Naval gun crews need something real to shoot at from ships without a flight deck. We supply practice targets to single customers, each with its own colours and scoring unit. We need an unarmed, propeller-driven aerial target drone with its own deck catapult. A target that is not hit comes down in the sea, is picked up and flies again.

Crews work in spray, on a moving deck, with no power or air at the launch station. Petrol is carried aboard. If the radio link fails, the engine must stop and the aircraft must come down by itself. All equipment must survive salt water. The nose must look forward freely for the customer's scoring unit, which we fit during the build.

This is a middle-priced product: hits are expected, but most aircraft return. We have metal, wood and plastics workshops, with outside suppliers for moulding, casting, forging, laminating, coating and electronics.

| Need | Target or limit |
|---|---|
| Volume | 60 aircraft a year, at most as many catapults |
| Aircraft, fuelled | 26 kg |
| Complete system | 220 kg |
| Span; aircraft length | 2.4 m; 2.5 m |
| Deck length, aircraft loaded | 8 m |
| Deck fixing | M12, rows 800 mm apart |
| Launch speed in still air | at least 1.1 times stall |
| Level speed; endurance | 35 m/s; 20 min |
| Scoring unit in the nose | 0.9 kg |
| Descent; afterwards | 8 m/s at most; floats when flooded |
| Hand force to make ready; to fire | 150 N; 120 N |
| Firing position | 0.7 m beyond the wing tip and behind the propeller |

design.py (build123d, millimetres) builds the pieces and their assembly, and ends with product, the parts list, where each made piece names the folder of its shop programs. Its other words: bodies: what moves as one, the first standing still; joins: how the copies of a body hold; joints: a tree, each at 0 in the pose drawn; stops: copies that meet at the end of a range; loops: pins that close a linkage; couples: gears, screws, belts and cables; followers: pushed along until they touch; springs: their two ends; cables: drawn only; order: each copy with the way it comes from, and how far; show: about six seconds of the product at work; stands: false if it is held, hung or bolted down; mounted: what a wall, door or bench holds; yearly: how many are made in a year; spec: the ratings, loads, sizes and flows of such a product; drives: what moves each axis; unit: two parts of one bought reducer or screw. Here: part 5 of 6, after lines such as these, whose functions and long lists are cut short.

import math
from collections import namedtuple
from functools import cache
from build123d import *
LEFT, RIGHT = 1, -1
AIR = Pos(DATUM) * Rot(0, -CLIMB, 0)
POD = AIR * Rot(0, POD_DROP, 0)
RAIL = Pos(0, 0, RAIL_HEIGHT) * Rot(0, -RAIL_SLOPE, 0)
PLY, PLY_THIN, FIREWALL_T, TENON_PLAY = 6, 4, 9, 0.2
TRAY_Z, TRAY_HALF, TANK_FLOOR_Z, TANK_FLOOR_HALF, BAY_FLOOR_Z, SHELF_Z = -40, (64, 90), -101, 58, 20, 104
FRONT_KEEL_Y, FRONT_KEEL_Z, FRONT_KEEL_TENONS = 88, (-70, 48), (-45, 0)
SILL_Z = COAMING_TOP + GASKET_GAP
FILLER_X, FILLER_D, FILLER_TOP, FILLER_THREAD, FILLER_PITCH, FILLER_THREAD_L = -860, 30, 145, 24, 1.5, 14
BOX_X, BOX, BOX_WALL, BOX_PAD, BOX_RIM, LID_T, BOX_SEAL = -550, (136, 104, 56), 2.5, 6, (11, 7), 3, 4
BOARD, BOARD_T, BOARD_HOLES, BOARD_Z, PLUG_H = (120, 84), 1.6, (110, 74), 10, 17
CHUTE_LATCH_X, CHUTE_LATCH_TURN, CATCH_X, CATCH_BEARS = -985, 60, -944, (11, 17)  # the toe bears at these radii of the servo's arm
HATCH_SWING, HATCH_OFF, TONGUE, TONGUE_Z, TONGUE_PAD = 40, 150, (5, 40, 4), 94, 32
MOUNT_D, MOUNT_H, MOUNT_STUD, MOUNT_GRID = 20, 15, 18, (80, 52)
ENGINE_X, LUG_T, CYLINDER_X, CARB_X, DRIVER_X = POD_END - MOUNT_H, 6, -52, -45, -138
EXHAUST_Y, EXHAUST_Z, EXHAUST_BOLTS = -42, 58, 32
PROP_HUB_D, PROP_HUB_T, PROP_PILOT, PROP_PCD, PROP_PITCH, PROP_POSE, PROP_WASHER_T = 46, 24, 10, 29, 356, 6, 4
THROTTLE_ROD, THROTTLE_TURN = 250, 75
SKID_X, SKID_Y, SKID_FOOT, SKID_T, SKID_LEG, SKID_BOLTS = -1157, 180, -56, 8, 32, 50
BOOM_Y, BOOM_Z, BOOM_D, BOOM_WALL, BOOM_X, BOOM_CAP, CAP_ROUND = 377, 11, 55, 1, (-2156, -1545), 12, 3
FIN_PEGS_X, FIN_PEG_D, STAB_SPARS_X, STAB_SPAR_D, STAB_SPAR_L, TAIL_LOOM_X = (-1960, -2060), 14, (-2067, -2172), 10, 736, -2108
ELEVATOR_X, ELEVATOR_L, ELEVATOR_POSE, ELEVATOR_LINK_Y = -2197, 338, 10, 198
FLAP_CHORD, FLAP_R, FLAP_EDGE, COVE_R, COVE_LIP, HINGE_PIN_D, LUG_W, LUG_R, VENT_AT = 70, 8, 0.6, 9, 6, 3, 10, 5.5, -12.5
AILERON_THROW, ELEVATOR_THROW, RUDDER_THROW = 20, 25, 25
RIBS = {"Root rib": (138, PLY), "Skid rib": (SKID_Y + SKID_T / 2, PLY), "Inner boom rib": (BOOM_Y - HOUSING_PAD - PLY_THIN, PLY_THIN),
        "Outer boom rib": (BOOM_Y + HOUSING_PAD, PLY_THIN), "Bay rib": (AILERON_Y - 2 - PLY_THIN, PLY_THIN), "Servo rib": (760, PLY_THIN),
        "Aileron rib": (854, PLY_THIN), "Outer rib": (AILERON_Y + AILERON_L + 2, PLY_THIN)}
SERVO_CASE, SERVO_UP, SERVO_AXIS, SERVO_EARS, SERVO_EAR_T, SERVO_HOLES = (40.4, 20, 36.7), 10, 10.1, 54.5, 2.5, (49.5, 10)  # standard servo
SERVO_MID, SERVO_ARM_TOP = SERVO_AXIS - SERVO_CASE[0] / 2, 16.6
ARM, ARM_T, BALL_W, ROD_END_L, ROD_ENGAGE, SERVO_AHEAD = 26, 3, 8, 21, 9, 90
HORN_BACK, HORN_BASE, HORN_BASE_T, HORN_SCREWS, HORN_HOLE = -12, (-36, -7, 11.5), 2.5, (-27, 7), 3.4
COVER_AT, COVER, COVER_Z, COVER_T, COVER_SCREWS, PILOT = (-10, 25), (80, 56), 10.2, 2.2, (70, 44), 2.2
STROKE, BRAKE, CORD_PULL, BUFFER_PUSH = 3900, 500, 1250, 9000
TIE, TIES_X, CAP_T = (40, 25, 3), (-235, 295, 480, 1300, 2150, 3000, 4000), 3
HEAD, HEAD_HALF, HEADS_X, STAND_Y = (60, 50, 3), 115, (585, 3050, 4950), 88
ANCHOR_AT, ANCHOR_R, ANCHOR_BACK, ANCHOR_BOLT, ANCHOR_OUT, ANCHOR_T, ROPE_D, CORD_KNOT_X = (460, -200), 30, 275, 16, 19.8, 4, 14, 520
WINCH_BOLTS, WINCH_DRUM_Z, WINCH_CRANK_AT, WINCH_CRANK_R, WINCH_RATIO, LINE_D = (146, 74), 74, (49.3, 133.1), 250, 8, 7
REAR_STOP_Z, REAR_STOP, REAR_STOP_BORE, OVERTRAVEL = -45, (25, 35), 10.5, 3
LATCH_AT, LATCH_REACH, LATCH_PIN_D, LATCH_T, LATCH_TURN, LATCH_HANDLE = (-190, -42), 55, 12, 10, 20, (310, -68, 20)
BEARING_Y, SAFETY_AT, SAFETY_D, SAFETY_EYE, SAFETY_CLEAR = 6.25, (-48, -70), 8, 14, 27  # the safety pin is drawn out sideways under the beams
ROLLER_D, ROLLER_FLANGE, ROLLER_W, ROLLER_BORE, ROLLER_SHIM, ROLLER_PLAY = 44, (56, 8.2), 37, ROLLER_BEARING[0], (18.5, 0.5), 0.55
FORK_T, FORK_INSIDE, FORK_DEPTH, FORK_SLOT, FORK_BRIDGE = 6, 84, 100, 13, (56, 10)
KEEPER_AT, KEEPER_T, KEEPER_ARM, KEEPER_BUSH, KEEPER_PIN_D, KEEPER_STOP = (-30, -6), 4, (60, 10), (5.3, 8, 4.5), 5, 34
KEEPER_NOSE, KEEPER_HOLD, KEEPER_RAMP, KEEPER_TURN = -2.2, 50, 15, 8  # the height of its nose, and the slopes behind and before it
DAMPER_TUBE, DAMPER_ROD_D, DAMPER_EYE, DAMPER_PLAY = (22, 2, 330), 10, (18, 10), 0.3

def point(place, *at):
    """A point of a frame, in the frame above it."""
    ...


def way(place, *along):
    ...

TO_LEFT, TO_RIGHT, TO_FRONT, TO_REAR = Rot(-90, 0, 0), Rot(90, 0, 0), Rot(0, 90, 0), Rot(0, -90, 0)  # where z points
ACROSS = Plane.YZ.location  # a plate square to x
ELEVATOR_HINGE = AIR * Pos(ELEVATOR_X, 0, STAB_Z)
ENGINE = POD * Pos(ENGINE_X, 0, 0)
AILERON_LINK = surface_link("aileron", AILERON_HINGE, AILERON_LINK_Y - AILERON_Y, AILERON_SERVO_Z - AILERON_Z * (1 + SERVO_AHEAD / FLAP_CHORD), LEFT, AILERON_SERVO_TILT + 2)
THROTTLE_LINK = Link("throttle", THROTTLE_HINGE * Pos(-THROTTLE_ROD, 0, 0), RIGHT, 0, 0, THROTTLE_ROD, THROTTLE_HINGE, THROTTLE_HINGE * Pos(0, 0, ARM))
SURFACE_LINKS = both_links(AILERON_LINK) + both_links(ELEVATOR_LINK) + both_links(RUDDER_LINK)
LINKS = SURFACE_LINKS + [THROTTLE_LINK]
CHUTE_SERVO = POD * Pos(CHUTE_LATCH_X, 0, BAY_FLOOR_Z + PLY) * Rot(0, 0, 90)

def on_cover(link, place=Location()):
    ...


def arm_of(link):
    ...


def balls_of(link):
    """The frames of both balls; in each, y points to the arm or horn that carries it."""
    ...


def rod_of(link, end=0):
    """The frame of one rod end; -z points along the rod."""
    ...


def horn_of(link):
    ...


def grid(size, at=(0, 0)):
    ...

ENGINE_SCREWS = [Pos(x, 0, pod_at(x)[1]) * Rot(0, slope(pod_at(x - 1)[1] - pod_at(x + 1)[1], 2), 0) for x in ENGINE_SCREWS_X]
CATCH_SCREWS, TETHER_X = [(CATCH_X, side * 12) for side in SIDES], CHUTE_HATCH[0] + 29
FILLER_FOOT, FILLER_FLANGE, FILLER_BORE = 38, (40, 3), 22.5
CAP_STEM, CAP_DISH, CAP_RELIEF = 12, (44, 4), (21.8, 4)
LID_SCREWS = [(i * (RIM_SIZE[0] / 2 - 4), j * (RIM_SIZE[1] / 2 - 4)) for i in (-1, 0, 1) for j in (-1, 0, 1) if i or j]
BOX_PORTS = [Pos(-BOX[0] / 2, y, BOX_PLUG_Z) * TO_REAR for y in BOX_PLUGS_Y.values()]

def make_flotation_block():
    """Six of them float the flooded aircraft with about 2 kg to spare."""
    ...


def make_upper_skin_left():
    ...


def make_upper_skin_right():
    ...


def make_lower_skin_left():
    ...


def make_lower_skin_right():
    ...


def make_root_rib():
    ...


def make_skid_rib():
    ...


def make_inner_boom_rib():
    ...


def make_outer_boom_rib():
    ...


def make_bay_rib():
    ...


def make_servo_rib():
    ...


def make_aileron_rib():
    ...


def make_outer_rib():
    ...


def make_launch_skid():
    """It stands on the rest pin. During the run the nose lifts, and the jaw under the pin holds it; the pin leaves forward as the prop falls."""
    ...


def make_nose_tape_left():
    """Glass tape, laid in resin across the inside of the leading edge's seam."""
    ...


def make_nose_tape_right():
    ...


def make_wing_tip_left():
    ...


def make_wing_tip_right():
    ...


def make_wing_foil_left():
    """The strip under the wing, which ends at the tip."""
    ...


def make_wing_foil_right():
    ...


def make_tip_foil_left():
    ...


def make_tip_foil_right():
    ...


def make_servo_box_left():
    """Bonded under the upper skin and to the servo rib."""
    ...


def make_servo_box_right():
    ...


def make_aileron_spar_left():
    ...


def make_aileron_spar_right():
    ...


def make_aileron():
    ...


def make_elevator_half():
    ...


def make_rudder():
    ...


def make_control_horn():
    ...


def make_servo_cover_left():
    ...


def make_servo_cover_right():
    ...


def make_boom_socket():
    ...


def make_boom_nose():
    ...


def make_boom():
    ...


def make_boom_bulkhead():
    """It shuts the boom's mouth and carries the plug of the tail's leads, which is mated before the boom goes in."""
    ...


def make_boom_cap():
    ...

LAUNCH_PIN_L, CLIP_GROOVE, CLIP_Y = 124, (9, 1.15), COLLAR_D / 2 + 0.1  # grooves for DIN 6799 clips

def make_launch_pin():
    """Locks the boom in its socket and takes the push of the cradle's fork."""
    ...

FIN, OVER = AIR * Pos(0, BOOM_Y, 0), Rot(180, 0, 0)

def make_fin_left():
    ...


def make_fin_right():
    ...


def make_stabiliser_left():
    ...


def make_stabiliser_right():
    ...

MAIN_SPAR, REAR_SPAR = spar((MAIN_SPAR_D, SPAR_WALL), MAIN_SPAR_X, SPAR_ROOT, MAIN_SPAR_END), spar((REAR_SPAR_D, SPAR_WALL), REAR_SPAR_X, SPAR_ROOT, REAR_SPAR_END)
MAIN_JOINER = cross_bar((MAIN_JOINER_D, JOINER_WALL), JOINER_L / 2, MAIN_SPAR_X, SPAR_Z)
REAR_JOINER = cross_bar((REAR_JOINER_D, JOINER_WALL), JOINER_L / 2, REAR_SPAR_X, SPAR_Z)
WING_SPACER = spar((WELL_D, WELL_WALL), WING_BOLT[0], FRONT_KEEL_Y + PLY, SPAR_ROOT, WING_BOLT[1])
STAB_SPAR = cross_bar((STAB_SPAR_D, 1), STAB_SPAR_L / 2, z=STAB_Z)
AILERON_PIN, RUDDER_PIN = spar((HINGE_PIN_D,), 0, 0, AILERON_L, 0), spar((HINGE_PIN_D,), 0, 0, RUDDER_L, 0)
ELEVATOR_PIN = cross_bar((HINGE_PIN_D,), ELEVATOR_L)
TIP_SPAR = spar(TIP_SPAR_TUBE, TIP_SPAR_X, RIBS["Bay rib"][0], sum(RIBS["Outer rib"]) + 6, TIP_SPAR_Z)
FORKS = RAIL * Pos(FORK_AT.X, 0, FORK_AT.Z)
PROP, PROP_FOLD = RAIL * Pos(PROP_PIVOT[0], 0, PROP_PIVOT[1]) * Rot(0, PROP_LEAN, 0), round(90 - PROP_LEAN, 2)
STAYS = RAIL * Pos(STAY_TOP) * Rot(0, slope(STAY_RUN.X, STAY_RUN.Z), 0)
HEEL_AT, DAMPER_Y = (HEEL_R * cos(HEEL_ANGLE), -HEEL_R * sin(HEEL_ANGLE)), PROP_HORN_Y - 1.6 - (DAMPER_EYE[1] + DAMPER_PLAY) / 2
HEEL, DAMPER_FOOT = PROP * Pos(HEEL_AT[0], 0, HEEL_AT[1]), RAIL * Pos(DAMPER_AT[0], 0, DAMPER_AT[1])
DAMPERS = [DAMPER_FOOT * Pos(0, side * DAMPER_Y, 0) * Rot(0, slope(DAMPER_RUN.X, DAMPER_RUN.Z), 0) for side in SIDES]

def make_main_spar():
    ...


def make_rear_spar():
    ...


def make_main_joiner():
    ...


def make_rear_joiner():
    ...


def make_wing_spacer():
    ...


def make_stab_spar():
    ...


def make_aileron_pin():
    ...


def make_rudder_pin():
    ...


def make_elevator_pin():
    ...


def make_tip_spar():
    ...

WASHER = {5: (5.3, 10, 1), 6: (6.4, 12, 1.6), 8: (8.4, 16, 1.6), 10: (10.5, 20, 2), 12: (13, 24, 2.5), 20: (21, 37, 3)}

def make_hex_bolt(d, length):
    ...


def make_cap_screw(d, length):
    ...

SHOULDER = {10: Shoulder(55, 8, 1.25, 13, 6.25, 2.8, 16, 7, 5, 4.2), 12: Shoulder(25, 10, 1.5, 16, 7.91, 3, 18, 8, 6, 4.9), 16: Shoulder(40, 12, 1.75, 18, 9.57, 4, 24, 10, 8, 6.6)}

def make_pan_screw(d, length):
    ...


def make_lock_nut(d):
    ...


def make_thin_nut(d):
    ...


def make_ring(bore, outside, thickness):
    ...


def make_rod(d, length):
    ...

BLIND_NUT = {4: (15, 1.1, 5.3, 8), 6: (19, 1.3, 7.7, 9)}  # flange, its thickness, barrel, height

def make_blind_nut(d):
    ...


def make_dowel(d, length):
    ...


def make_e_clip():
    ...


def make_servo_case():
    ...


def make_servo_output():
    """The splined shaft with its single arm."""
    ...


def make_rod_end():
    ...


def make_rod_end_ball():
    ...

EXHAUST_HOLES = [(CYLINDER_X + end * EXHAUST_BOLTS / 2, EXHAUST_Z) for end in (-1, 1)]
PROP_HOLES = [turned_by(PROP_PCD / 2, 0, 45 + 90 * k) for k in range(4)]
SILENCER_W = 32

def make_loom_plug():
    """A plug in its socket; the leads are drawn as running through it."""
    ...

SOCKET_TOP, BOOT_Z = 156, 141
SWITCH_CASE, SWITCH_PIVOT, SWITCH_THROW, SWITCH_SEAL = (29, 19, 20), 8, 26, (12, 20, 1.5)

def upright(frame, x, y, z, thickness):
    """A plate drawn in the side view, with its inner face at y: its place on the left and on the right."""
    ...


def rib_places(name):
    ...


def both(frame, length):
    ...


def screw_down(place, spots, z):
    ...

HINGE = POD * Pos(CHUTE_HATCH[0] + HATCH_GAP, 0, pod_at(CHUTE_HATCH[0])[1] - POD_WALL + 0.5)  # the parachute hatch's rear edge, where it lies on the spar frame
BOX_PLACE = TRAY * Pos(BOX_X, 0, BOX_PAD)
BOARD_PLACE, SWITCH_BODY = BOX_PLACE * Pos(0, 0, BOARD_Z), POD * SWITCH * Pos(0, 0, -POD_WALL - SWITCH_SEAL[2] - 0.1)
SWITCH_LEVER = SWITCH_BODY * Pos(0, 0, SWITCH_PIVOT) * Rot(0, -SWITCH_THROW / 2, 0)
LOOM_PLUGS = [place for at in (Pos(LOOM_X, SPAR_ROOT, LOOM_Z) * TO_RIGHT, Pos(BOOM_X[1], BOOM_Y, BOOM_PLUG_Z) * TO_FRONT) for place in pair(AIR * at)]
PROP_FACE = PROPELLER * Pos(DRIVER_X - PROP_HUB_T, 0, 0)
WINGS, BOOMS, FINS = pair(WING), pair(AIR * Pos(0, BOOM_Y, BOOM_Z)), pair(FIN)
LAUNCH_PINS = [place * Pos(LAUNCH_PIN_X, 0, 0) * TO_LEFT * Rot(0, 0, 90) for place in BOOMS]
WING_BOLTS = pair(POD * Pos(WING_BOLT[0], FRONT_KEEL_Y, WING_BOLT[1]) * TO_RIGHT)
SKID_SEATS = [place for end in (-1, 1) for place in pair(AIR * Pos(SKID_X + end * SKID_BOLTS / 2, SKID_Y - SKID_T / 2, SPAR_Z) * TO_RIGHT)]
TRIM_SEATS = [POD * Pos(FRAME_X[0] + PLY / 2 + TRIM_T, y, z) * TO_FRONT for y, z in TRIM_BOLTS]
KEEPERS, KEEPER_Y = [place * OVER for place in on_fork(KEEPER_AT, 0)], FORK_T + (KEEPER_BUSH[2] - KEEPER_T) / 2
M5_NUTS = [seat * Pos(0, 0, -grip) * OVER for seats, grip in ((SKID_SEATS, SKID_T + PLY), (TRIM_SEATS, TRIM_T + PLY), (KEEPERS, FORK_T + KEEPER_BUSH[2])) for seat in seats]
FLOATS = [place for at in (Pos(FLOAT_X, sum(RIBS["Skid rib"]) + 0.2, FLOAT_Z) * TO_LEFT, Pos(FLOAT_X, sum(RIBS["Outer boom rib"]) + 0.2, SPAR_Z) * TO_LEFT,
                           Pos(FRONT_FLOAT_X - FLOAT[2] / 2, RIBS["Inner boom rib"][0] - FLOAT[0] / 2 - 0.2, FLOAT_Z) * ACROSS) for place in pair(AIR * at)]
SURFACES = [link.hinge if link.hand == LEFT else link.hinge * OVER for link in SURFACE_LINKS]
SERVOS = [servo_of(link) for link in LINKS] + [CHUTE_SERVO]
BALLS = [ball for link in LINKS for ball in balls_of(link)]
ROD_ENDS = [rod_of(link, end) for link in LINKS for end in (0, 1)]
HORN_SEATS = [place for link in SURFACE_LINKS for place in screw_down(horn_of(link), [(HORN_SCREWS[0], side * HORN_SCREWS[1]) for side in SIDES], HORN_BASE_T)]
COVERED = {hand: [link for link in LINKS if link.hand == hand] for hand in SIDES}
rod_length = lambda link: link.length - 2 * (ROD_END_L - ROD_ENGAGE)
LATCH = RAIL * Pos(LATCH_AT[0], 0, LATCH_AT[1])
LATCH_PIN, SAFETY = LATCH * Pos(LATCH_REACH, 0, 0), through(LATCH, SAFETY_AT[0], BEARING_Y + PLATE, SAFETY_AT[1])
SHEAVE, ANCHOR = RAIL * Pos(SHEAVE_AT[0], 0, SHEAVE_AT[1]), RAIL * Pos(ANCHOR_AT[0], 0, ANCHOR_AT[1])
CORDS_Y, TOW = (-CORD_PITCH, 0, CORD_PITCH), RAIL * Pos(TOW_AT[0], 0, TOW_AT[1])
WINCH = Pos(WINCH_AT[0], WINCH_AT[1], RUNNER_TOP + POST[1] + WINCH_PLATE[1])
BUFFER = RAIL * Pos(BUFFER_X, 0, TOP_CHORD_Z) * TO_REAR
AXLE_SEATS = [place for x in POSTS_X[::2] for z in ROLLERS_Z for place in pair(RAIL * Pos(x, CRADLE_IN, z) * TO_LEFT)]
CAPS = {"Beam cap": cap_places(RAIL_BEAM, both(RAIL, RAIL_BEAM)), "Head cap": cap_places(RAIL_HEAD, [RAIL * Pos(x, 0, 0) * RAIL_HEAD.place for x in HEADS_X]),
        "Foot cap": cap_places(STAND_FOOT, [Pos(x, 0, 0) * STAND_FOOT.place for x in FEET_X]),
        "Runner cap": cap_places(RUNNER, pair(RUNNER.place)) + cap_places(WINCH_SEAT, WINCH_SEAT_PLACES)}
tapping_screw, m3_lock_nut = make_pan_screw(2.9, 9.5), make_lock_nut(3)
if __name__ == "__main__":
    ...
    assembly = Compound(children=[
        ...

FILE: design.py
        *[place * make_cap_screw(5, 40) for place in [PROP_FACE * Pos(-PROP_WASHER_T, y, z) * TO_REAR for y, z in PROP_HOLES]
          + [ENGINE * Pos(x, EXHAUST_Y - SILENCER_W, z) * TO_RIGHT for x, z in EXHAUST_HOLES]],  # Engine screw
        AIR * MAIN_JOINER.place * make_main_joiner(),  # Main joiner-1
        AIR * REAR_JOINER.place * make_rear_joiner(),  # Rear joiner-1
        *[place * make_wing_spacer() for place in both(POD, WING_SPACER)],  # Wing spacer
        *[place * Pos(0, 0, WASHER[6][2]) * make_hex_bolt(6, 60) for place in WING_BOLTS],  # Wing bolt
        *[place * Pos(0, 0, FRONT_KEEL_Y - sum(RIBS["Root rib"])) * OVER * make_blind_nut(6) for place in WING_BOLTS],  # M6 blind nut

        WINGS[0] * make_upper_skin_left(),  # Upper skin left-1
        WINGS[1] * make_upper_skin_right(),  # Upper skin right-1
        WINGS[0] * make_lower_skin_left(),  # Lower skin left-1
        WINGS[1] * make_lower_skin_right(),  # Lower skin right-1
        WINGS[0] * make_wing_tip_left(),  # Wing tip left-1
        WINGS[1] * make_wing_tip_right(),  # Wing tip right-1
        WINGS[0] * make_wing_foil_left(),  # Wing foil left-1
        WINGS[1] * make_wing_foil_right(),  # Wing foil right-1
        WINGS[0] * make_tip_foil_left(),  # Tip foil left-1
        WINGS[1] * make_tip_foil_right(),  # Tip foil right-1
        WINGS[0] * make_nose_tape_left(),  # Nose tape left-1
        WINGS[1] * make_nose_tape_right(),  # Nose tape right-1
        WINGS[0] * make_servo_box_left(),  # Servo box left-1
        WINGS[1] * make_servo_box_right(),  # Servo box right-1
        WINGS[0] * make_aileron_spar_left(),  # Aileron spar left-1
        WINGS[1] * make_aileron_spar_right(),  # Aileron spar right-1
        *[place * make_main_spar() for place in both(AIR, MAIN_SPAR)],  # Main spar
        *[place * make_rear_spar() for place in both(AIR, REAR_SPAR)],  # Rear spar
        *[place * make_tip_spar() for place in both(AIR, TIP_SPAR)],  # Tip spar
        *[place * make_root_rib() for place in rib_places("Root rib")],  # Root rib
        *[place * make_skid_rib() for place in rib_places("Skid rib")],  # Skid rib
        *[place * make_inner_boom_rib() for place in rib_places("Inner boom rib")],  # Inner boom rib
        *[place * make_outer_boom_rib() for place in rib_places("Outer boom rib")],  # Outer boom rib
        *[place * make_bay_rib() for place in rib_places("Bay rib")],  # Bay rib
        *[place * make_servo_rib() for place in rib_places("Servo rib")],  # Servo rib
        *[place * make_aileron_rib() for place in rib_places("Aileron rib")],  # Aileron rib
        *[place * make_outer_rib() for place in rib_places("Outer rib")],  # Outer rib
        *[place * make_flotation_block() for place in FLOATS],  # Flotation block
        *[place * make_loom_plug() for place in LOOM_PLUGS + [BOX_PLACE * port for port in BOX_PORTS[:3]]],  # Loom plug
        *[place * make_launch_skid() for place in upright(AIR, SKID_X, SKID_Y - SKID_T / 2, 0, SKID_T)],  # Launch skid
        *[place * make_hex_bolt(5, 25) for place in SKID_SEATS + TRIM_SEATS],  # M5 bolt
        *[place * make_ring(*WASHER[5]) for place in M5_NUTS],  # M5 washer
        *[place * Pos(0, 0, WASHER[5][2]) * make_lock_nut(5) for place in M5_NUTS],  # M5 lock nut
        *[place * make_boom_socket() for place in BOOMS],  # Boom socket
        *[place * make_boom_nose() for place in BOOMS],  # Boom nose
        *[place * make_boom() for place in BOOMS],  # Boom
        *[place * Pos(BOOM_X[0], 0, 0) * TO_REAR * make_boom_cap() for place in BOOMS],  # Boom cap
        *[place * Pos(BOOM_X[1] - PLY, 0, 0) * ACROSS * make_boom_bulkhead() for place in BOOMS],  # Boom bulkhead
        *[place * make_launch_pin() for place in LAUNCH_PINS],  # Launch pin
        *[place * turn * Pos(0, 0, CLIP_Y) * make_e_clip() for place in LAUNCH_PINS for turn in (Location(), OVER)],  # E-clip
        FINS[0] * make_fin_left(),  # Fin left-1
        FINS[1] * make_fin_right(),  # Fin right-1
        AIR * make_stabiliser_left(),  # Stabiliser left-1
        AIR * make_stabiliser_right(),  # Stabiliser right-1
        *[AIR * Pos(x, 0, 0) * STAB_SPAR.place * make_stab_spar() for x in STAB_SPARS_X],  # Stab spar
        *[place * make_aileron() for place in SURFACES[0:2]],  # Aileron
        *[place * make_elevator_half() for place in SURFACES[2:4]],  # Elevator half
        *[place * make_rudder() for place in SURFACES[4:6]],  # Rudder
        *[place * AILERON_PIN.place * make_aileron_pin() for place in SURFACES[0:2]],  # Aileron pin
        ELEVATOR_HINGE * ELEVATOR_PIN.place * make_elevator_pin(),  # Elevator pin-1
        SURFACES[2] * Pos(VENT_AT, 20, 0) * TO_RIGHT * make_dowel(5, 40),  # Elevator dowel-1
        *[place * RUDDER_PIN.place * make_rudder_pin() for place in SURFACES[4:6]],  # Rudder pin
        *[horn_of(link) * make_control_horn() for link in SURFACE_LINKS],  # Control horn
        *[place * make_pan_screw(3, 25) for place in HORN_SEATS],  # Horn screw
        *[on_cover(link) * make_servo_cover_left() for link in COVERED[LEFT]],  # Servo cover left

        *[on_cover(link) * make_servo_cover_right() for link in COVERED[RIGHT]],  # Servo cover right
        *[place * make_servo_case() for place in SERVOS],  # Servo case
        *[place * make_servo_output() for place in [arm_of(link) for link in LINKS] + [CHUTE_SERVO * Rot(0, 0, -90)]],  # Servo output
        *[place * make_rod_end() for place in ROD_ENDS],  # Rod end
        *[place * make_rod_end_ball() for place in BALLS],  # Rod end ball
        *[place * Pos(0, 0, -ROD_END_L) * OVER * make_thin_nut(3) for place in ROD_ENDS],  # Jam nut
        *[rod_of(link) * Pos(0, 0, ROD_ENGAGE - ROD_END_L) * make_rod(3, rod_length(link)) for link in SURFACE_LINKS],  # Push rod
        rod_of(THROTTLE_LINK) * Pos(0, 0, ROD_ENGAGE - ROD_END_L) * make_rod(3, rod_length(THROTTLE_LINK)),  # Throttle rod-1
        *[place * Pos(0, -BALL_W / 2, 0) * TO_RIGHT * make_cap_screw(3, 16) for place in BALLS],  # Ball bolt
        *[place * Pos(0, BALL_W / 2 + ARM_T, 0) * TO_LEFT * m3_lock_nut for place in BALLS],  # Ball nut
        *[place * Pos(0, 0, -HORN_BASE_T - 2 * FLAP_R) * OVER * m3_lock_nut for place in HORN_SEATS],  # Horn nut
        *[place * tapping_screw for servo in SERVOS for place in screw_down(servo, grid(SERVO_HOLES, (SERVO_MID, 0)), SERVO_EAR_T)],  # Ear screw
        *[on_cover(link, Pos(x, y, COVER_Z + COVER_T)) * tapping_screw for link in LINKS for x, y in grid(COVER_SCREWS, COVER_AT)],  # Cover screw
        *[place * tapping_screw for place in screw_down(BOARD_PLACE, grid(BOARD_HOLES), BOARD_T) + screw_down(BOX_PLACE, LID_SCREWS, BOX[2] + LID_T)],  # Box screw
        *[place * tapping_screw for place in [POD * Pos(x, y, SILL_Z - 3.5) * OVER for x, y in CATCH_SCREWS] + [POD * place for place in ENGINE_SCREWS]],  # Hatch fitting screw
    ])


# ================================================================ product
RED, GREY, BLACK = "#a8121c paint", "#9b9e9e paint", "black paint"
ALUMINIUM, STEEL, STAINLESS, ACETAL = "aluminium 6061-T6", "mild steel S235", "stainless steel 304", "acetal (POM)"
WORDS = {LEFT: "left", RIGHT: "right"}


def made(material, finish, *names, **words):
    return {name: {"folder": name.lower().replace(" ", "_"), "material": material, "finish": finish, **words} for name in names}


def unit(name, material, finish, grams, **words):
    return {"bought": name, "material": material, "finish": finish, "grams": grams, **words}


def thread(male, d, pitch, start, end):
    return {"male": male, "d": d, "pitch": pitch, "from": list(start), "to": list(end)}


def some(name, *numbers):
    return [f"{name}-{number}" for number in numbers]


def every(count, *names):
    return [copy for name in names for copy in some(name, *range(1, count + 1))]


def run_of(name, index, each):
    """The copies that belong to one of several like assemblies, counted from 1."""
    return some(name, *range((index - 1) * each + 1, index * each + 1))


def handed(*names):
    return [f"{name} {word}-1" for name in names for word in WORDS.values()]


def xyz(vector):
    return [round(value, 4) for value in vector]


ENGINE_NAME = "two-stroke petrol motor 55 cc, 3.3 kW at 7100 rpm, 4.5 N m, with pumped carburettor and Hall pickup"
SERVO_NAME, ROD_END_NAME = "waterproof digital servo 40 x 20, IP67, 6.6 V 2.6 A, 2 N m, travel 120 deg, 62 rpm, with 26 mm arm", "ball link M3 with stand-off ball, 2.4 kN"
MOUNT_NAME = "silicone bobbin mount 20 x 15, two M6 studs 18 mm"
BUFFER_NAME = "hydraulic shock absorber, stroke 500, 5 kJ, orificed to order for 19 kg at 21 m/s, spring return, polyurethane head 63 x 80, front flange"
DAMPER_NAME = "hydraulic damper 10/22 with eyes 8, stainless, stroke 250, 2.1 kN at 2.7 m/s inward, free outward"
LATCH_ROLLER_NAME = "yoke track roller 12 x 32 x 15, needle bearing, sealed, stainless, 9 kN"
WINCH_NAME, SWITCH_NAME = "hand winch 900 kg with 8:1 spur gearbox and load brake, for 11 m of 7 mm rope", "sealed two-pole toggle switch, on-off, IP67, M12 bush, 20 A 24 V DC"
ANTENNA_NAME, FOIL_NAME = "whip antenna 900 MHz 50 ohm with sealing boot", "self-adhesive aluminium foil tape 100 mm, cut to length"
STANDARD = {"Winch bolt": "ISO4017 M10x16", "Stop bolt": "ISO4017 M10x100", "Buffer bolt": "ISO4017 M10x45", "Latch pin": "ISO4017 M12x60", "Tow bolt": "ISO4017 M12x25",
            "Keeper screw": "ISO7380 M5x20", "Guide screw": "ISO7380 M8x20", "Lashing bolt": "ISO4017 M6x50", "E-clip": "DIN6799 9", "Damper bolt": "ISO4017 M8x30",
            **{f"{name} {ring} ring": f"BEARING {size}" for name, size in (("Roller", 6902), ("Sheave", 6805)) for ring in ("inner", "outer")},
            "Stay bolt": "ISO4017 M8x45", "Wing bolt": "ISO4017 M6x60", "M5 bolt": "ISO4017 M5x25", "Hatch screw": "ISO4762 M4x16", "Engine screw": "ISO4762 M5x40",
            "Ball bolt": "ISO4762 M3x16", "Horn screw": "ISO7045 M3x25", "Ball nut": "ISO10511 M3", "Horn nut": "ISO10511 M3", "Jam nut": "ISO4035 M3",
            "M12 panel nut": "ISO4035 M12x1", "Elevator dowel": "ISO2338 5x40",
            "Push rod": f"ROD M3x{rod_length(AILERON_LINK)}", "Throttle rod": f"ROD M3x{rod_length(THROTTLE_LINK)}",
            **{f"M{d} washer": f"ISO7089 M{d}" for d in WASHER}, **{f"M{d} lock nut": f"ISO10511 M{d}" for d in (5, 6, 8, 10, 12, 20)},
            **{name: "TAPPING 2.9x9.5" for name in ("Ear screw", "Cover screw", "Box screw", "Hatch fitting screw")}}

PIECES = {
    **made(STEEL, BLACK, "Stand foot", "Foot tube", "Lanyard eye", "Runner", "Rear post", "Front post", "Stand strut", "Ladder side", "Ladder rung", "Rail beam", "Rail tie",
           "Rail head", "Sheave cheek", "Anchor cheek", "Latch bearing", "Buffer plate", "Buffer gusset", "Winch seat", "Winch plate", "Cord spacer", "Crush tube", *CAPS),
    **made("wear steel 450 HB", BLACK, "Latch lever"),
    **made(STEEL, "zinc steel", "Trim weight"),
    **made("steel C45", "zinc steel", "Sheave axle", "Rear stop"),
    **made(ACETAL, "black plastic", "Cord sheave", "Rope sheave", "Roller"),
    **made(ALUMINIUM, GREY, "End post", "Middle post", "Lower chord", "Top chord", "Rear diagonal", "Front diagonal", "Nose knee", "Nose beam", "Tow beam", "Arm shelf",
           "Arm post left", "Arm post right", "Arm stay left", "Arm stay right", "Arm brace left", "Arm brace right", "Stay foot", "Brace foot", "Latch lug", "Tow lug",
           "Pivot lug", "Stop block", "Prop leg", "Prop tie", "Prop cheek", "Rest pin", "Prop stay", "Stay eye", "Stay tie", "Foot bar", "Stay shoe",
           "Launch fork", "Fork bridge", "Arm gusset", "Nose strut", "Striker plate", "Prop horn", "Damper lug", "Pivot doubler", "Lashing sleeve"),
    **made("aluminium 5052-H32", GREY, "Steady strip"),
    **made("foam", "#e6e0d4 plastic", "Side pad", "Nose pad", "Flotation block"),
    **made("foam", "black", "Front gasket", "Parachute gasket", "Box gasket", "Isolator pad"),
    **made(STAINLESS, "stainless steel", "Roller axle", "Tow bush", "Launch pin", "Aileron pin", "Elevator pin", "Rudder pin", "Latch bush", "Sheave spacer",
           "Keeper", "Keeper spring"),
    **made("ABS", RED, "Pod belly", "Pod deck", "Front hatch", "Parachute hatch", "Upper skin left", "Upper skin right", "Lower skin left", "Lower skin right"),
    **made("ABS", "grey plastic", "Front well", "Rear well"),
    **made("PA12", RED, "Nose cap", "Pitot fairing", "Wing tip left", "Wing tip right", "Aileron spar left", "Aileron spar right", "Boom socket", "Boom nose", "Fin left",
           "Fin right", "Stabiliser left", "Stabiliser right", "Aileron", "Elevator half", "Rudder", "Servo cover left", "Servo cover right", "Engine hatch"),
    **made("PA12", "grey plastic", "Servo box left", "Servo box right", "Hatch catch", "Hatch tongue", "Engine rim"),
    **made("PA12", "grey paint", "Electronics box"),
    **made("plywood", "plywood", "Nose frame", "Tray frame", "Tank frame", "Spar frame", "Equipment tray", "Tank floor", "Bay floor", "Filler shelf", "Front keel", "Rear keel",
           "Front coaming", "Front sill", "Parachute coaming", "Parachute sill", "Boom bulkhead", "Tank chock", "Seam stringer", *RIBS),
    **made("plywood", RED, "Firewall"),
    **made(ALUMINIUM, RED, "Boom", "Launch skid"),
    **made(ALUMINIUM, "#c8141f paint", "Boom cap"),
    **made(ALUMINIUM, "aluminium", "Main spar", "Rear spar", "Tip spar", "Stab spar", "Wing spacer", "Control horn", "Propeller washer", "Electronics lid"),
    **made("aluminium 7075-T6", "aluminium", "Main joiner", "Rear joiner"),
    **made("HDPE", "white plastic", "Tank"),
    **made(ALUMINIUM, "black anodised aluminium", "Filler neck",
           threads=[thread(False, FILLER_THREAD, FILLER_PITCH, (0, 0, FILLER_TOP - FILLER_FOOT), (0, 0, FILLER_TOP - FILLER_FOOT - FILLER_THREAD_L))]),
    **made(ACETAL, "black plastic", "Filler cap", threads=[thread(True, FILLER_THREAD, FILLER_PITCH, (0, 0, -CAP_RELIEF[1]), (0, 0, -CAP_STEM))]),
    **made("FR4", "green plastic", "Flight board"),
    **{name: {"bought": standard} for name, standard in STANDARD.items()},
    "Winch frame": unit(WINCH_NAME, STEEL, "zinc steel", 1519),
    "Winch drum": unit(WINCH_NAME, STEEL, "zinc steel", 2069),
    "Winch crank": unit(WINCH_NAME, STEEL, "blackened steel", 1280),
    "Buffer cylinder": unit(BUFFER_NAME, "zinc steel", "zinc steel", 9000),
    "Buffer rod": unit(BUFFER_NAME, "hardened shaft steel", "chrome", 2300),
    "Damper tube": unit(DAMPER_NAME, STAINLESS, "stainless steel", 380),
    "Damper rod": unit(DAMPER_NAME, STAINLESS, "chrome", 220),
    "Latch race": unit(LATCH_ROLLER_NAME, "stainless steel 420", "stainless steel", 18),
    "Latch roller": unit(LATCH_ROLLER_NAME, "stainless steel 420", "stainless steel", 52),
    "Latch liner": unit("plain bush 12 x 14 x 10, bronze lined with PTFE", "phosphor bronze", "bronze", 3.3),
    "Roller shim": unit("shim ring 15 x 18.5 x 0.5, stainless", STAINLESS, "stainless steel", 0.4),
    "Elastic cord": unit("braided rubber shock cord with spliced eyes, free length 5.05 m, pulls 430 N at 5.85 m and 1250 N at 9.75 m", "rubber NR", "#8a7355 plastic", 1650),
    "Keeper bush": unit("spacer sleeve 5.3 x 8 x 4.5, stainless", STAINLESS, "stainless steel", 1),
    "Keeper pin": unit("grooved pin with neck 5 x 16, DIN 1469, stainless", STAINLESS, "stainless steel", 2.4),
    "Spring anchor": unit("grooved pin with neck 5 x 22, DIN 1469, stainless", STAINLESS, "stainless steel", 3.3),
    "Safety pin": unit("detent pin 8 x 25 with ring, stainless, 30 kN double shear", STAINLESS, "stainless steel", 18),
    **{name: unit(f"shoulder screw {d} x {size.length}, M{size.thread}, ISO 7379, stainless A4-80", "stainless steel 316", "stainless steel", grams,
                  threads=[thread(True, size.thread, size.pitch, (0, 0, -size.neck_l), (0, 0, -size.thread_l))])
       for name, d, grams in (("Prop pivot", 10, 48.5), ("Latch pivot", LATCH_PIN_D, 45), ("Anchor bolt", ANCHOR_BOLT, 108.2)) for size in [SHOULDER[d]]},
    "Warning flag": unit("red warning streamer, nylon cloth", "fabric", "#e8141e plastic", 25),
    "Engine": unit(ENGINE_NAME, "aluminium A356", "aluminium", 1170, threads=[thread(False, 5, 0.8, (x, EXHAUST_Y, z), (x, EXHAUST_Y + 14, z)) for x, z in EXHAUST_HOLES]),
    "Crankshaft": unit(ENGINE_NAME, "alloy steel 42CrMo4", "steel", 215, threads=[thread(False, 5, 0.8, (DRIVER_X, y, z), (DRIVER_X + 13.5, y, z)) for y, z in PROP_HOLES]),
    "Throttle lever": unit(ENGINE_NAME, "brass C360", "brass", 12),
    "Silencer": unit("side silencer for a 55 cc aero engine", ALUMINIUM, "aluminium", 130),
    "Propeller": unit("pusher propeller 22 x 14, beech, drilled for four M5", "beech", "#e08a3c paint", 115),
    "Mount plate": unit(MOUNT_NAME, "zinc steel", "zinc steel", 8.6, threads=[thread(True, 6, 1, (0, 0, 0), (0, 0, -MOUNT_STUD))]),
    "Mount rubber": unit(MOUNT_NAME, "silicone", "black", 3.9),
    "Ignition unit": unit("potted capacitor discharge ignition unit 4.8 to 8.4 V, 0.8 A", ALUMINIUM, "aluminium", 120),
    "Servo case": unit(SERVO_NAME, "PA6-GF30", "black plastic", 58.8),
    "Servo output": unit(SERVO_NAME, ALUMINIUM, "black anodised aluminium", 3.2),
    "Rod end": unit(ROD_END_NAME, "zinc steel", "zinc steel", 4.5, threads=[thread(False, 3, 0.5, (0, 0, -ROD_END_L), (0, 0, 10 - ROD_END_L))]),
    "Rod end ball": unit(ROD_END_NAME, "bearing steel 100Cr6", "chrome", 1.5),
    "Flight battery": unit("potted LiFePO4 battery pack 6.6 V 4.2 Ah, 30 A, IP67, with protection board, thermistor and 20 A fuse", "PVC", "blue plastic", 270),
    "Ignition battery": unit("potted LiFePO4 battery pack 6.6 V 4.2 Ah, IP67, with protection board, thermistor and 7.5 A fuse", "PVC", "blue plastic", 270),
    "Loom plug": unit("sealed locking plug and socket, IP67, 12 poles, 4 A, for a 12 mm hole", "PA6", "black plastic", 9),
    "Power plug": unit("sealed locking plug and socket, IP67, 4 poles, 25 A, for a 12 mm hole", "PA6", "black plastic", 12),
    "Pack plug": unit("sealed locking in-line plug and socket, IP67, 2 poles, 25 A", "PA6", "black plastic", 8),
    "Box vent": unit("self-adhesive vent 12.5 x 21.5, ePTFE membrane on a PET backing, IP67, 4 l/min at 70 mbar", "PET", "white plastic", 0.1, flexible=True),
    "Clunk": unit("weighted fuel pick-up with sintered filter, 14 mm, hose 3 mm", "brass C360", "brass", 12),
    "Spark grommet": unit("split grommet, hole 18, bore 5, wall 9", "silicone", "black", 3.7),
    "Pickup grommet": unit("split grommet, hole 10, bore 2.4, wall 9", "silicone", "black", 1.3),
    "Fairlead": unit("low-friction fairlead ring 14 x 34 x 20, hard anodised and polished", ALUMINIUM, "black anodised aluminium", 36),
    "Hatch spacer": unit("nylon spacer 6.2 x 10 x 2", "PA6", "white plastic", 0.1),
    "Battery strap": unit("hook-and-loop strap 20 mm", "fabric", "black", 6, flexible=True),
    "Tank strap": unit("hook-and-loop strap 20 mm, long", "fabric", "black", 11, flexible=True),
    "Radio": unit("command and telemetry radio modem 900 MHz, IP67, 5 V 0.8 A", ALUMINIUM, "aluminium", 50),
    "Satellite receiver": unit("satellite receiver with patch antenna and compass, IP67, 5 V 0.05 A", "ABS", "black plastic", 30),
    "Airspeed sensor": unit("potted differential pressure airspeed sensor, I2C, 5 V 0.01 A", "ABS", "black plastic", 6),
    "Pitot tube": unit("pitot tube 4 mm", STAINLESS, "stainless steel", 3),
    "Static port": unit("static port, head 8 mm, hose 2.5 mm", STAINLESS, "stainless steel", 1),
    "Antenna socket": unit("coaxial bulkhead socket 50 ohm, M12 x 1", "brass C360", "nickel plated", 35,
                           threads=[thread(True, 12, 1, (0, 0, 0), (0, 0, -PLY - 10)), thread(True, 12, 1, (0, 0, 5), (0, 0, SOCKET_TOP - SHELF_Z - PLY))]),
    "Antenna boot": unit(ANTENNA_NAME, "PA6", "#d01824 plastic", 12, threads=[thread(False, 12, 1, (0, 0, BOOT_Z), (0, 0, SOCKET_TOP))]),
    "Antenna whip": unit(ANTENNA_NAME, "PA6", "black plastic", 16),
    "Switch body": unit(SWITCH_NAME, "bakelite", "black plastic", 24, threads=[thread(True, 12, 1, (0, 0, 0.5), (0, 0, 12))]),
    "Switch lever": unit(SWITCH_NAME, "brass C360", "chrome", 5.5),
    "Switch seal": unit("flat rubber washer 12 x 20 x 1.5", "rubber EPDM", "black", 0.4),
    "Cap seal": unit("flat rubber washer 24 x 30 x 1.5", "rubber NBR", "black", 0.5),
    "Filler hose": unit("fuel filler hose, bore 30", "rubber NBR", "black", 28),
    "Hose clip": unit("worm-drive hose clip 25 to 40 mm", STAINLESS, "stainless steel", 13),
    "Nipple": unit("push-in bulkhead hose nipple, hose 3 mm at both ends", "brass C360", "brass", 3),
    "Tank grommet": unit("tank grommet, hole 8, bore 5, wall 3", "rubber NBR", "black", 0.4),
    "Vent grommet": unit("grommet, hole 8, bore 5, wall 2", "rubber NBR", "black", 0.4),
    "Parachute": unit("recovery parachute 9 m2 in its bag, with pilot chute on a 40 N spring", "fabric", "orange plastic", 950),
    **{f"M{d} blind nut": unit(f"flanged blind nut M{d} x {size[3]} for bonding, steel", "mild steel", "zinc steel", grams,
                             threads=[thread(False, d, pitch, (0, 0, size[1] - size[3]), (0, 0, size[1]))]) for (d, size), pitch, grams in zip(BLIND_NUT.items(), (0.7, 1), (2, 4))},
    **{f"{name} foil {word}": unit(FOIL_NAME, "aluminium 1050-H14", "aluminium", grams, flexible=True) for name, grams in (("Pod", 14), ("Wing", 12), ("Tip", 1)) for word in WORDS.values()},
    **{f"Nose tape {word}": unit("woven glass tape 40 mm, cut to length and laid in resin", "fabric", "white plastic", 30, flexible=True) for word in WORDS.values()},
}

# ---------------------------------------------------------------- bodies
SURFACE_COPIES = every(2, "Aileron", "Elevator half", "Rudder")
LINK_BODIES = ["left aileron", "right aileron", "elevator", "elevator", "left rudder", "right rudder", "throttle"]
COVERS = [f"Servo cover {WORDS[link.hand]}-{COVERED[link.hand].index(link) + 1}" for link in LINKS]
BODIES = {
    "rail": ["Rail beam-1"],
    "latch": ["Latch lever-1", "Latch liner-1", "Warning flag-1"],
    "safety pin": ["Safety pin-1"],
    "buffer": ["Buffer rod-1"],
    "winch crank": ["Winch crank-1"],
    "winch drum": ["Winch drum-1"],
    **{f"sheave {k}": some("Cord sheave", k) + run_of("Sheave outer ring", k, 2) for k in range(1, 4)},
    "cradle": every(4, "End post", "Pivot lug", "Launch fork", "M8 washer") + every(8, "Roller axle", "Roller shim", "M10 washer", "M10 lock nut")
    + every(16, "Roller inner ring") + handed("Arm post", "Arm stay", "Arm brace")
    + every(2, "Middle post", "Lower chord", "Top chord", "Rear diagonal", "Front diagonal", "Nose knee", "Stay foot", "Brace foot", "Fork bridge", "Latch lug", "Tow lug",
            "Stop block", "Side pad", "Prop pivot", "M8 lock nut", "Keeper screw", "Keeper bush", "Keeper pin", "Spring anchor", "Keeper spring", "Arm gusset", "Nose strut",
            "Latch bush", "Damper lug", "Damper bolt", "Guide screw", "Lashing bolt", "Lashing sleeve", "Pivot doubler", "Tow bolt")
    + some("M5 washer", 7, 8) + some("M5 lock nut", 7, 8) + some("M6 lock nut", 9, 10) + some("M8 washer", 7, 8) + some("M8 lock nut", 5, 6, 9, 10)
    + every(1, "Nose beam", "Tow beam", "Arm shelf", "Nose pad", "Latch pin", "Latch race", "Tow bush", "Striker plate") + ["M12 lock nut-2"],
    "latch roller": ["Latch roller-1"],
    **{f"roller {k}": some("Roller", k) + run_of("Roller outer ring", k, 2) for k in range(1, 9)},
    **{f"{word} {body}": copies for k, word in enumerate(WORDS.values(), 1)
       for body, copies in (("keeper", some("Keeper", k) + some("Keeper pin", k + 2)), ("damper", some("Damper tube", k)), ("damper rod", some("Damper rod", k)))},
    "prop": every(2, "Prop leg", "Rest pin", "Steady strip", "Stay bolt", "Prop horn") + every(4, "Prop cheek") + ["Prop tie-1"] + some("M8 lock nut", 3, 4, 7, 8)
    + some("Damper bolt", 3, 4) + some("M8 washer", 5, 6),
    "stays": every(2, "Prop stay", "Stay eye", "Stay shoe") + ["Foot bar-1", "Stay tie-1"],
    "aircraft": every(1, "Pod belly", "Pod deck", "Front hatch", "Nose cap", "Pitot fairing", "Pitot tube", "Nose frame", "Tray frame", "Tank frame", "Spar frame", "Firewall",
                      "Equipment tray", "Tank floor", "Bay floor", "Filler shelf", "Front coaming", "Front gasket", "Front sill", "Front well", "Rear well", "Parachute coaming",
                      "Parachute gasket", "Parachute", "Tank", "Clunk", "Filler hose", "Filler neck", "Cap seal", "Filler cap", "Antenna socket",
                      "Antenna boot", "Antenna whip", "Switch body", "Isolator pad", "Electronics box", "Electronics lid", "Flight board", "Radio", "Satellite receiver",
                      "Airspeed sensor", "Ignition unit", "Engine", "Silencer", "Main joiner", "Rear joiner", "Elevator pin", "Trim weight", "Vent grommet",
                      "Engine hatch", "Engine rim", "Flight battery", "Ignition battery", "Box gasket", "Box vent", "Power plug", "Spark grommet", "Pickup grommet", "Static port")
    + every(2, "Front keel", "Rear keel", "M4 blind nut", "Hatch screw", "Tank strap", "Tank grommet", "Nipple", "Hose clip", "Switch seal", "M12 panel nut", "Battery strap",
            "Wing spacer", "Wing bolt", "M6 blind nut", "Main spar", "Rear spar", *RIBS, "Boom bulkhead", "Hatch spacer", "Launch skid", "Boom socket", "Boom nose", "Boom", "Boom cap",
            "Launch pin", "Stab spar", "Aileron pin", "Rudder pin", "Seam stringer", "Tip spar", "Pack plug") + some("Hatch fitting screw", 3, 4)
    + handed("Pod foil", "Upper skin", "Lower skin", "Wing tip", "Wing foil", "Tip foil", "Nose tape", "Servo box", "Aileron spar", "Fin", "Stabiliser") + COVERS
    + every(4, "Mount rubber", "E-clip", "Tank chock") + every(6, "Flotation block", "M5 bolt", "M5 washer", "M5 lock nut") + every(8, "Mount plate", "M6 lock nut", "Servo case")
    + every(7, "Loom plug") + every(12, "Box screw") + every(10, "M6 washer") + every(32, "Ear screw") + every(28, "Cover screw") + some("Engine screw", 5, 6),
    "propeller": every(1, "Crankshaft", "Propeller", "Propeller washer") + every(4, "Engine screw"),
    "parachute hatch": every(1, "Parachute hatch", "Parachute sill", "Hatch catch", "Hatch tongue") + some("Hatch fitting screw", 1, 2),
    "parachute latch": ["Servo output-8"],
    "master switch": ["Switch lever-1"],
    "elevator": ["Elevator dowel-1"],
    "throttle": ["Throttle lever-1"],
}
ball_set = lambda k: some("Rod end ball", k) + some("Ball bolt", k) + some("Ball nut", k)
rod_copy = lambda k: "Throttle rod-1" if LINKS[k - 1] is THROTTLE_LINK else f"Push rod-{k}"
for k, (link, body) in enumerate(zip(LINKS, LINK_BODIES), 1):
    BODIES[f"{link.name} arm"] = some("Servo output", k) + ball_set(2 * k - 1)
    BODIES[f"{link.name} rod"] = run_of("Rod end", k, 2) + run_of("Jam nut", k, 2) + [rod_copy(k)]
    BODIES[body] = BODIES.get(body, []) + ball_set(2 * k)
    if link is not THROTTLE_LINK:
        BODIES[body] += [SURFACE_COPIES[k - 1], f"Control horn-{k}"] + run_of("Horn screw", k, 2) + run_of("Horn nut", k, 2)


# ---------------------------------------------------------------- joins
def joined(how, piece, *others):
    return [[piece, other, how] for other in others]


FRAMES = every(1, "Nose frame", "Tray frame", "Tank frame", "Spar frame", "Firewall")
# The launcher is MIG welded; the airframe is bonded with epoxy, its ABS seams with methacrylate.
# Screws in tapped metal (propeller, silencer, wing, winch) are set with thread locker. The nuts of the stay and damper bolts leave stays and dampers free to turn.
JOINS = [
    *joined("weld", "Buffer plate-1", *every(2, "Rail beam", "Buffer gusset")), *joined("weld", "Winch plate-1", *every(2, "Winch seat")),
    *joined("weld", "Stand foot-1", *some("Foot tube", 1, 2), "Lanyard eye-1"), *joined("weld", "Stand foot-2", *some("Foot tube", 3, 4)),
    *joined("weld", "Rail tie-1", *every(2, "Latch bearing")), *joined("weld", "Prop tie-1", *every(2, "Prop leg", "Prop horn")), *joined("weld", "Foot bar-1", *every(2, "Prop stay")),
    *joined("weld", "Nose beam-1", *every(2, "Top chord", "Nose strut"), "Striker plate-1"), *joined("weld", "Tow beam-1", *every(2, "Top chord", "Tow lug", "Nose strut")),
    *[join for k in range(1, len(HEADS_X) + 1) for join in joined("weld", f"Rail head-{k}", *run_of("Head cap", k, 2))],
    *[[f"{wheel}-{k}", ring, "press"] for wheel, name, count in (("Roller", "Roller", 8), ("Cord sheave", "Sheave", 3)) for k in range(1, count + 1)
      for ring in run_of(f"{name} outer ring", k, 2)], *joined("glue", "Latch lever-1", "Latch liner-1"),
    *joined("weld", "Arm shelf-1", *every(2, "Top chord", "End post", "Latch lug", "Stop block", "Damper lug", "Arm gusset"), *handed("Arm post")),
    *joined("glue", "Nose pad-1", "Nose beam-1"), *joined("glue", "Lanyard eye-1", "Fairlead-1"), *joined("glue", "Warning flag-1", "Latch lever-1"),
    *joined("glue", "Pod belly-1", *FRAMES, "Pod deck-1", "Nose cap-1", *handed("Pod foil")), *joined("glue", "Pod deck-1", "Filler neck-1", "Static port-1"),
    *joined("glue", "Pod deck-1", *FRAMES, "Nose cap-1", "Pitot fairing-1", "Front coaming-1", "Parachute coaming-1", "Engine rim-1"), *joined("glue", "Pitot fairing-1", "Pitot tube-1"),
    *joined("glue", "Nose frame-1", "Equipment tray-1", "Front coaming-1"),
    *joined("glue", "Tray frame-1", "Equipment tray-1", "Front coaming-1", "Tank floor-1", "Filler shelf-1"),
    *joined("glue", "Tank frame-1", "Filler shelf-1", "Bay floor-1", "Parachute coaming-1", *every(2, "Front keel")),
    *joined("glue", "Spar frame-1", "Tank floor-1", "Bay floor-1", "Parachute coaming-1", *every(2, "Front keel", "Rear keel")),
    *joined("glue", "Firewall-1", *every(2, "Rear keel")), *joined("glue", "Bay floor-1", *every(2, "Front keel")),
    *joined("glue", "Main joiner-1", *every(2, "Front keel")), *joined("glue", "Rear joiner-1", *every(2, "Rear keel")),
    *joined("glue", "Front hatch-1", "Front sill-1", "Front well-1", "Rear well-1"), *joined("glue", "Front sill-1", "Front well-1", "Rear well-1", *every(2, "Hatch spacer")),
    *joined("glue", "Parachute hatch-1", "Parachute sill-1", "Hatch tongue-1"), *joined("glue", "Tank floor-1", *every(4, "Tank chock")),
    *joined("glue", "Electronics box-1", *some("Loom plug", 5, 6, 7), "Power plug-1", "Box gasket-1"), *joined("rests", "Clunk-1", "Tank-1"),
    *joined("glue", "Electronics lid-1", "Box vent-1"),
    *joined("glue", "Flight battery-1", "Pack plug-1"), *joined("glue", "Ignition battery-1", "Pack plug-2"),
    *joined("glue", "Front coaming-1", "Front gasket-1"), *joined("glue", "Parachute coaming-1", "Parachute gasket-1"),
    *joined("glue", "Equipment tray-1", "Isolator pad-1", "Radio-1", "Satellite receiver-1", "Airspeed sensor-1"), *joined("glue", "Isolator pad-1", "Electronics box-1"),
    *joined("glue", "Rear keel-2", "Ignition unit-1"), *joined("glue", "Filler shelf-1", "Filler neck-1"), *joined("rests", "Parachute-1", "Bay floor-1"),
    *joined("press", "Filler hose-1", "Tank-1", "Filler neck-1"), *joined("clamp", "Filler hose-1", *every(2, "Hose clip")),
    *joined("glue", "Elevator dowel-1", *every(2, "Elevator half")), *joined("glue", "Elevator pin-1", *handed("Stabiliser")),
    *joined("glue", "Stabiliser left-1", "Stabiliser right-1"),
]
for k, word in enumerate(WORDS.values(), 1):
    own, hand = lambda *names: [f"{name}-{k}" for name in names], lambda *names: [f"{name} {word}-1" for name in names]
    posts, (upper, lower, tip, fin) = some("End post", k, k + 2), hand("Upper skin", "Lower skin", "Wing tip", "Fin")
    JOINS += [
        *joined("weld", *own("Runner", "Rear post", "Front post"), *every(2, "Stand foot", "Winch seat")),
        *joined("weld", *own("Rear post", "Stand strut", "Ladder side"), "Rail head-2"), *joined("weld", *own("Front post", "Stand strut"), "Rail head-3"),
        *joined("weld", *own("Ladder side"), "Rail head-1", *every(4, "Ladder rung")),
        *joined("weld", *own("Rail beam", "Sheave cheek", "Buffer gusset", "Crush tube"), *every(len(TIES_X), "Rail tie"), *every(len(HEADS_X), "Rail head")),
        *joined("weld", *own("Anchor cheek"), *some("Rail tie", 2, 3)),
        *joined("weld", *own("Top chord", "Middle post", "Nose knee", "Stay foot", "Brace foot", "Pivot doubler"), posts[1], *some("Pivot lug", k, k + 2)),
        *joined("weld", *own("Lower chord", "Middle post"), *posts), *joined("weld", *own("Middle post", "Rear diagonal", "Front diagonal")),
        *joined("weld", posts[0], *own("Rear diagonal")), *joined("weld", posts[1], *own("Front diagonal", "Nose knee")),
        *joined("weld", *hand("Arm post", "Arm stay", "Arm brace"), *own("Fork bridge", "Arm gusset")), *joined("weld", *own("Fork bridge"), *some("Launch fork", k, k + 2)),
        *joined("press", *own("Launch fork", "Keeper pin", "Spring anchor")), *joined("press", *own("Keeper"), f"Keeper pin-{k + 2}"),
        *joined("weld", *own("Rail beam"), *run_of("Beam cap", k, 2)), *joined("weld", *own("Stand foot"), *run_of("Foot cap", k, 2)),
        *joined("weld", *own("Runner"), *run_of("Runner cap", k, 2)), *joined("weld", *own("Winch seat"), *run_of("Runner cap", k + 2, 2)),
        *joined("weld", *hand("Arm stay"), *own("Stay foot", "Lashing sleeve")), *joined("weld", *hand("Arm brace"), *own("Brace foot")),
        *joined("weld", *own("Prop leg", "Steady strip"), *some("Prop cheek", k, k + 2)), *joined("weld", *own("Rest pin"), *some("Prop cheek", k, k + 2)),
        *joined("glue", *own("Top chord", "Side pad")), *joined("glue", *own("Seam stringer"), "Pod belly-1", "Pod deck-1", *FRAMES[:4]), *joined("glue", *own("Front keel", "Wing spacer")),
        *joined("tie", *own("Tank strap"), "Tank-1", "Tank floor-1"), *joined("tie", *own("Battery strap"), "Equipment tray-1", "Flight battery-1", "Ignition battery-1"),
        *joined("glue", upper, lower, tip, *own(*RIBS), *hand("Servo box", "Aileron spar")), *joined("glue", lower, tip, *own(*RIBS), *hand("Wing foil", "Aileron spar")),
        *joined("glue", *hand("Nose tape"), upper, lower), *joined("glue", *own("Tip spar", *list(RIBS)[4:])),
        *joined("glue", tip, *hand("Tip foil")), *joined("glue", *own("Skid rib", "Flotation block")),
        *joined("glue", *own("Outer boom rib"), f"Flotation block-{k + 2}"), *joined("glue", *own("Inner boom rib"), f"Flotation block-{k + 4}"),
        *joined("glue", *own("Main spar", *list(RIBS)[:5], "Boom nose")), *joined("glue", *own("Rear spar", *list(RIBS)[:6], "Boom socket")),
        *joined("glue", *own("Boom socket", "Boom nose", "Inner boom rib", "Outer boom rib")), *joined("glue", *hand("Aileron spar"), *own("Aileron pin")),
        *joined("glue", *own("Boom", "Boom cap", "Boom bulkhead")), *joined("glue", *own("Boom bulkhead"), f"Loom plug-{k + 2}"),
        *joined("glue", fin, *own("Boom", "Rudder pin"), *hand("Stabiliser"), *every(2, "Stab spar")),
        *joined("glue", *hand("Stabiliser"), *every(2, "Stab spar")), *joined("glue", *own("Root rib", "M6 blind nut", "Loom plug")),
        *joined("glue", "Front coaming-1", *own("M4 blind nut")), *joined("press", *own("Tank grommet", "Nipple")), *joined("weld", *own("Prop stay", "Stay eye", "Stay shoe"), "Stay tie-1"),
    ]


# ---------------------------------------------------------------- joints
def joint(name, on, place, axis=(0, 1, 0), kind="hinge", **words):
    return {"name": name, "type": kind, "on": on, "moves": words.pop("moves", name), "at": xyz(place.position), "axis": xyz(way(place, *axis)), **words}


THROWS = dict(zip(LINK_BODIES, (AILERON_THROW, AILERON_THROW, ELEVATOR_THROW, ELEVATOR_THROW, RUDDER_THROW, RUDDER_THROW, THROTTLE_TURN / 2)))
JOINTS = [
    joint("safety pin", "rail", SAFETY, (0, 0, 1), "slide", range=[0, SAFETY_CLEAR], comes_out=True),  # so far it frees the lever; it then pulls right out
    joint("latch", "rail", LATCH, (0, -1, 0), range=[0, LATCH_TURN], after={"safety pin": SAFETY_CLEAR}),
    joint("buffer", "rail", BUFFER, (0, 0, -1), "slide", range=[0, BRAKE]),
    joint("winch crank", "rail", WINCH * Pos(WINCH_CRANK_AT[0], 0, WINCH_CRANK_AT[1]), holds_by=["Winch crank-1", "Winch frame-1"]),
    joint("winch drum", "rail", WINCH * Pos(0, 0, WINCH_DRUM_Z), holds_by=["Winch drum-1", "Winch frame-1"]),
    joint("launch", "rail", RAIL, (1, 0, 0), "slide", moves="cradle", range=[-OVERTRAVEL, STROKE + BRAKE], after={"safety pin": SAFETY_CLEAR, "latch": LATCH_TURN}),
    *[joint(f"roller {k}", "cradle", seat * Pos(0, 0, -ROLLER_W / 2), (0, 0, 1)) for k, seat in enumerate(AXLE_SEATS, 1)],
    *[joint(f"sheave {k}", "rail", SHEAVE * Pos(0, y, 0)) for k, y in enumerate(CORDS_Y, 1)],
    joint("latch roller", "cradle", LATCH_PIN),
    *[joint(f"{word} keeper", "cradle", FORKS * Pos(KEEPER_AT[0], side * (BOOM_Y + FORK_INSIDE / 2 + KEEPER_Y), KEEPER_AT[1]), range=[0, KEEPER_TURN]) for side, word in WORDS.items()],
    joint("fold", "cradle", PROP, moves="prop", range=[0, PROP_FOLD]),
    joint("stays", "prop", STAYS, range=[-54, 2]),
    *[joint(f"{word} damper", "cradle", place, range=[-1, 5]) for word, place in zip(WORDS.values(), DAMPERS)],
    *[joint(f"{word} damper rod", f"{word} damper", place * Pos(0, 0, DAMPER_TUBE[2]), (0, 0, -1), "slide", range=[0, 106]) for word, place in zip(WORDS.values(), DAMPERS)],
    joint("release", "cradle", FORKS, (1, 0, 0), "slide", moves="aircraft", range=[0, 1200], comes_out=True, after={"fold": PROP_FOLD},
          holds_by="load"),  # once past the keepers, its speed and its propeller's thrust carry it off
    joint("propeller", "aircraft", ENGINE * Pos(DRIVER_X, 0, 0), (-1, 0, 0)),  # anticlockwise seen from behind
    joint("parachute latch", "aircraft", CHUTE_SERVO, (0, 0, 1), range=[0, CHUTE_LATCH_TURN]),
    # The hatch has no hinge: it tips about its rear edge until its tongue is out of the frame, and then flies off
    joint("parachute hatch", "aircraft", HINGE, (0, 0, 1), "turn-slide", about=xyz(way(HINGE, 0, -1, 0)), range={"turn": [0, HATCH_SWING], "slide": [0, HATCH_OFF]},
          comes_out=True, after={"parachute latch": CHUTE_LATCH_TURN, "parachute hatch.turn": HATCH_SWING}, holds_by="load"),  # the pilot chute's spring and the airflow
    joint("master switch", "aircraft", SWITCH_LEVER, range=[0, SWITCH_THROW], holds_by=["Switch lever-1", "Switch body-1"]),
    *[joint(body, "aircraft", link.hinge, range=[-THROWS[body] - posed, THROWS[body] - posed])
      for body, link in dict(zip(LINK_BODIES[::-1], LINKS[::-1])).items() for posed in [ELEVATOR_POSE * (body == "elevator")]],
    *[joint(f"{link.name} arm", "aircraft", link.frame, range=[-60, 60]) for link in LINKS],

    *[joint(f"{link.name} rod", f"{link.name} arm", balls_of(link)[0] * Rot(0, 0, 90 - 90 * link.hand), range=[-60, 60]) for link in LINKS],
]
LOOPS = [{"between": [f"{link.name} rod", body], "at": xyz(link.far.position), "axis": xyz(way(link.far, 0, 1, 0))} for link, body in zip(LINKS, LINK_BODIES)]
LOOPS += [{"between": [f"{word} damper rod", "prop"], "at": xyz(point(HEEL, 0, side * DAMPER_Y, 0)), "axis": [0, 1, 0]} for side, word in WORDS.items()]
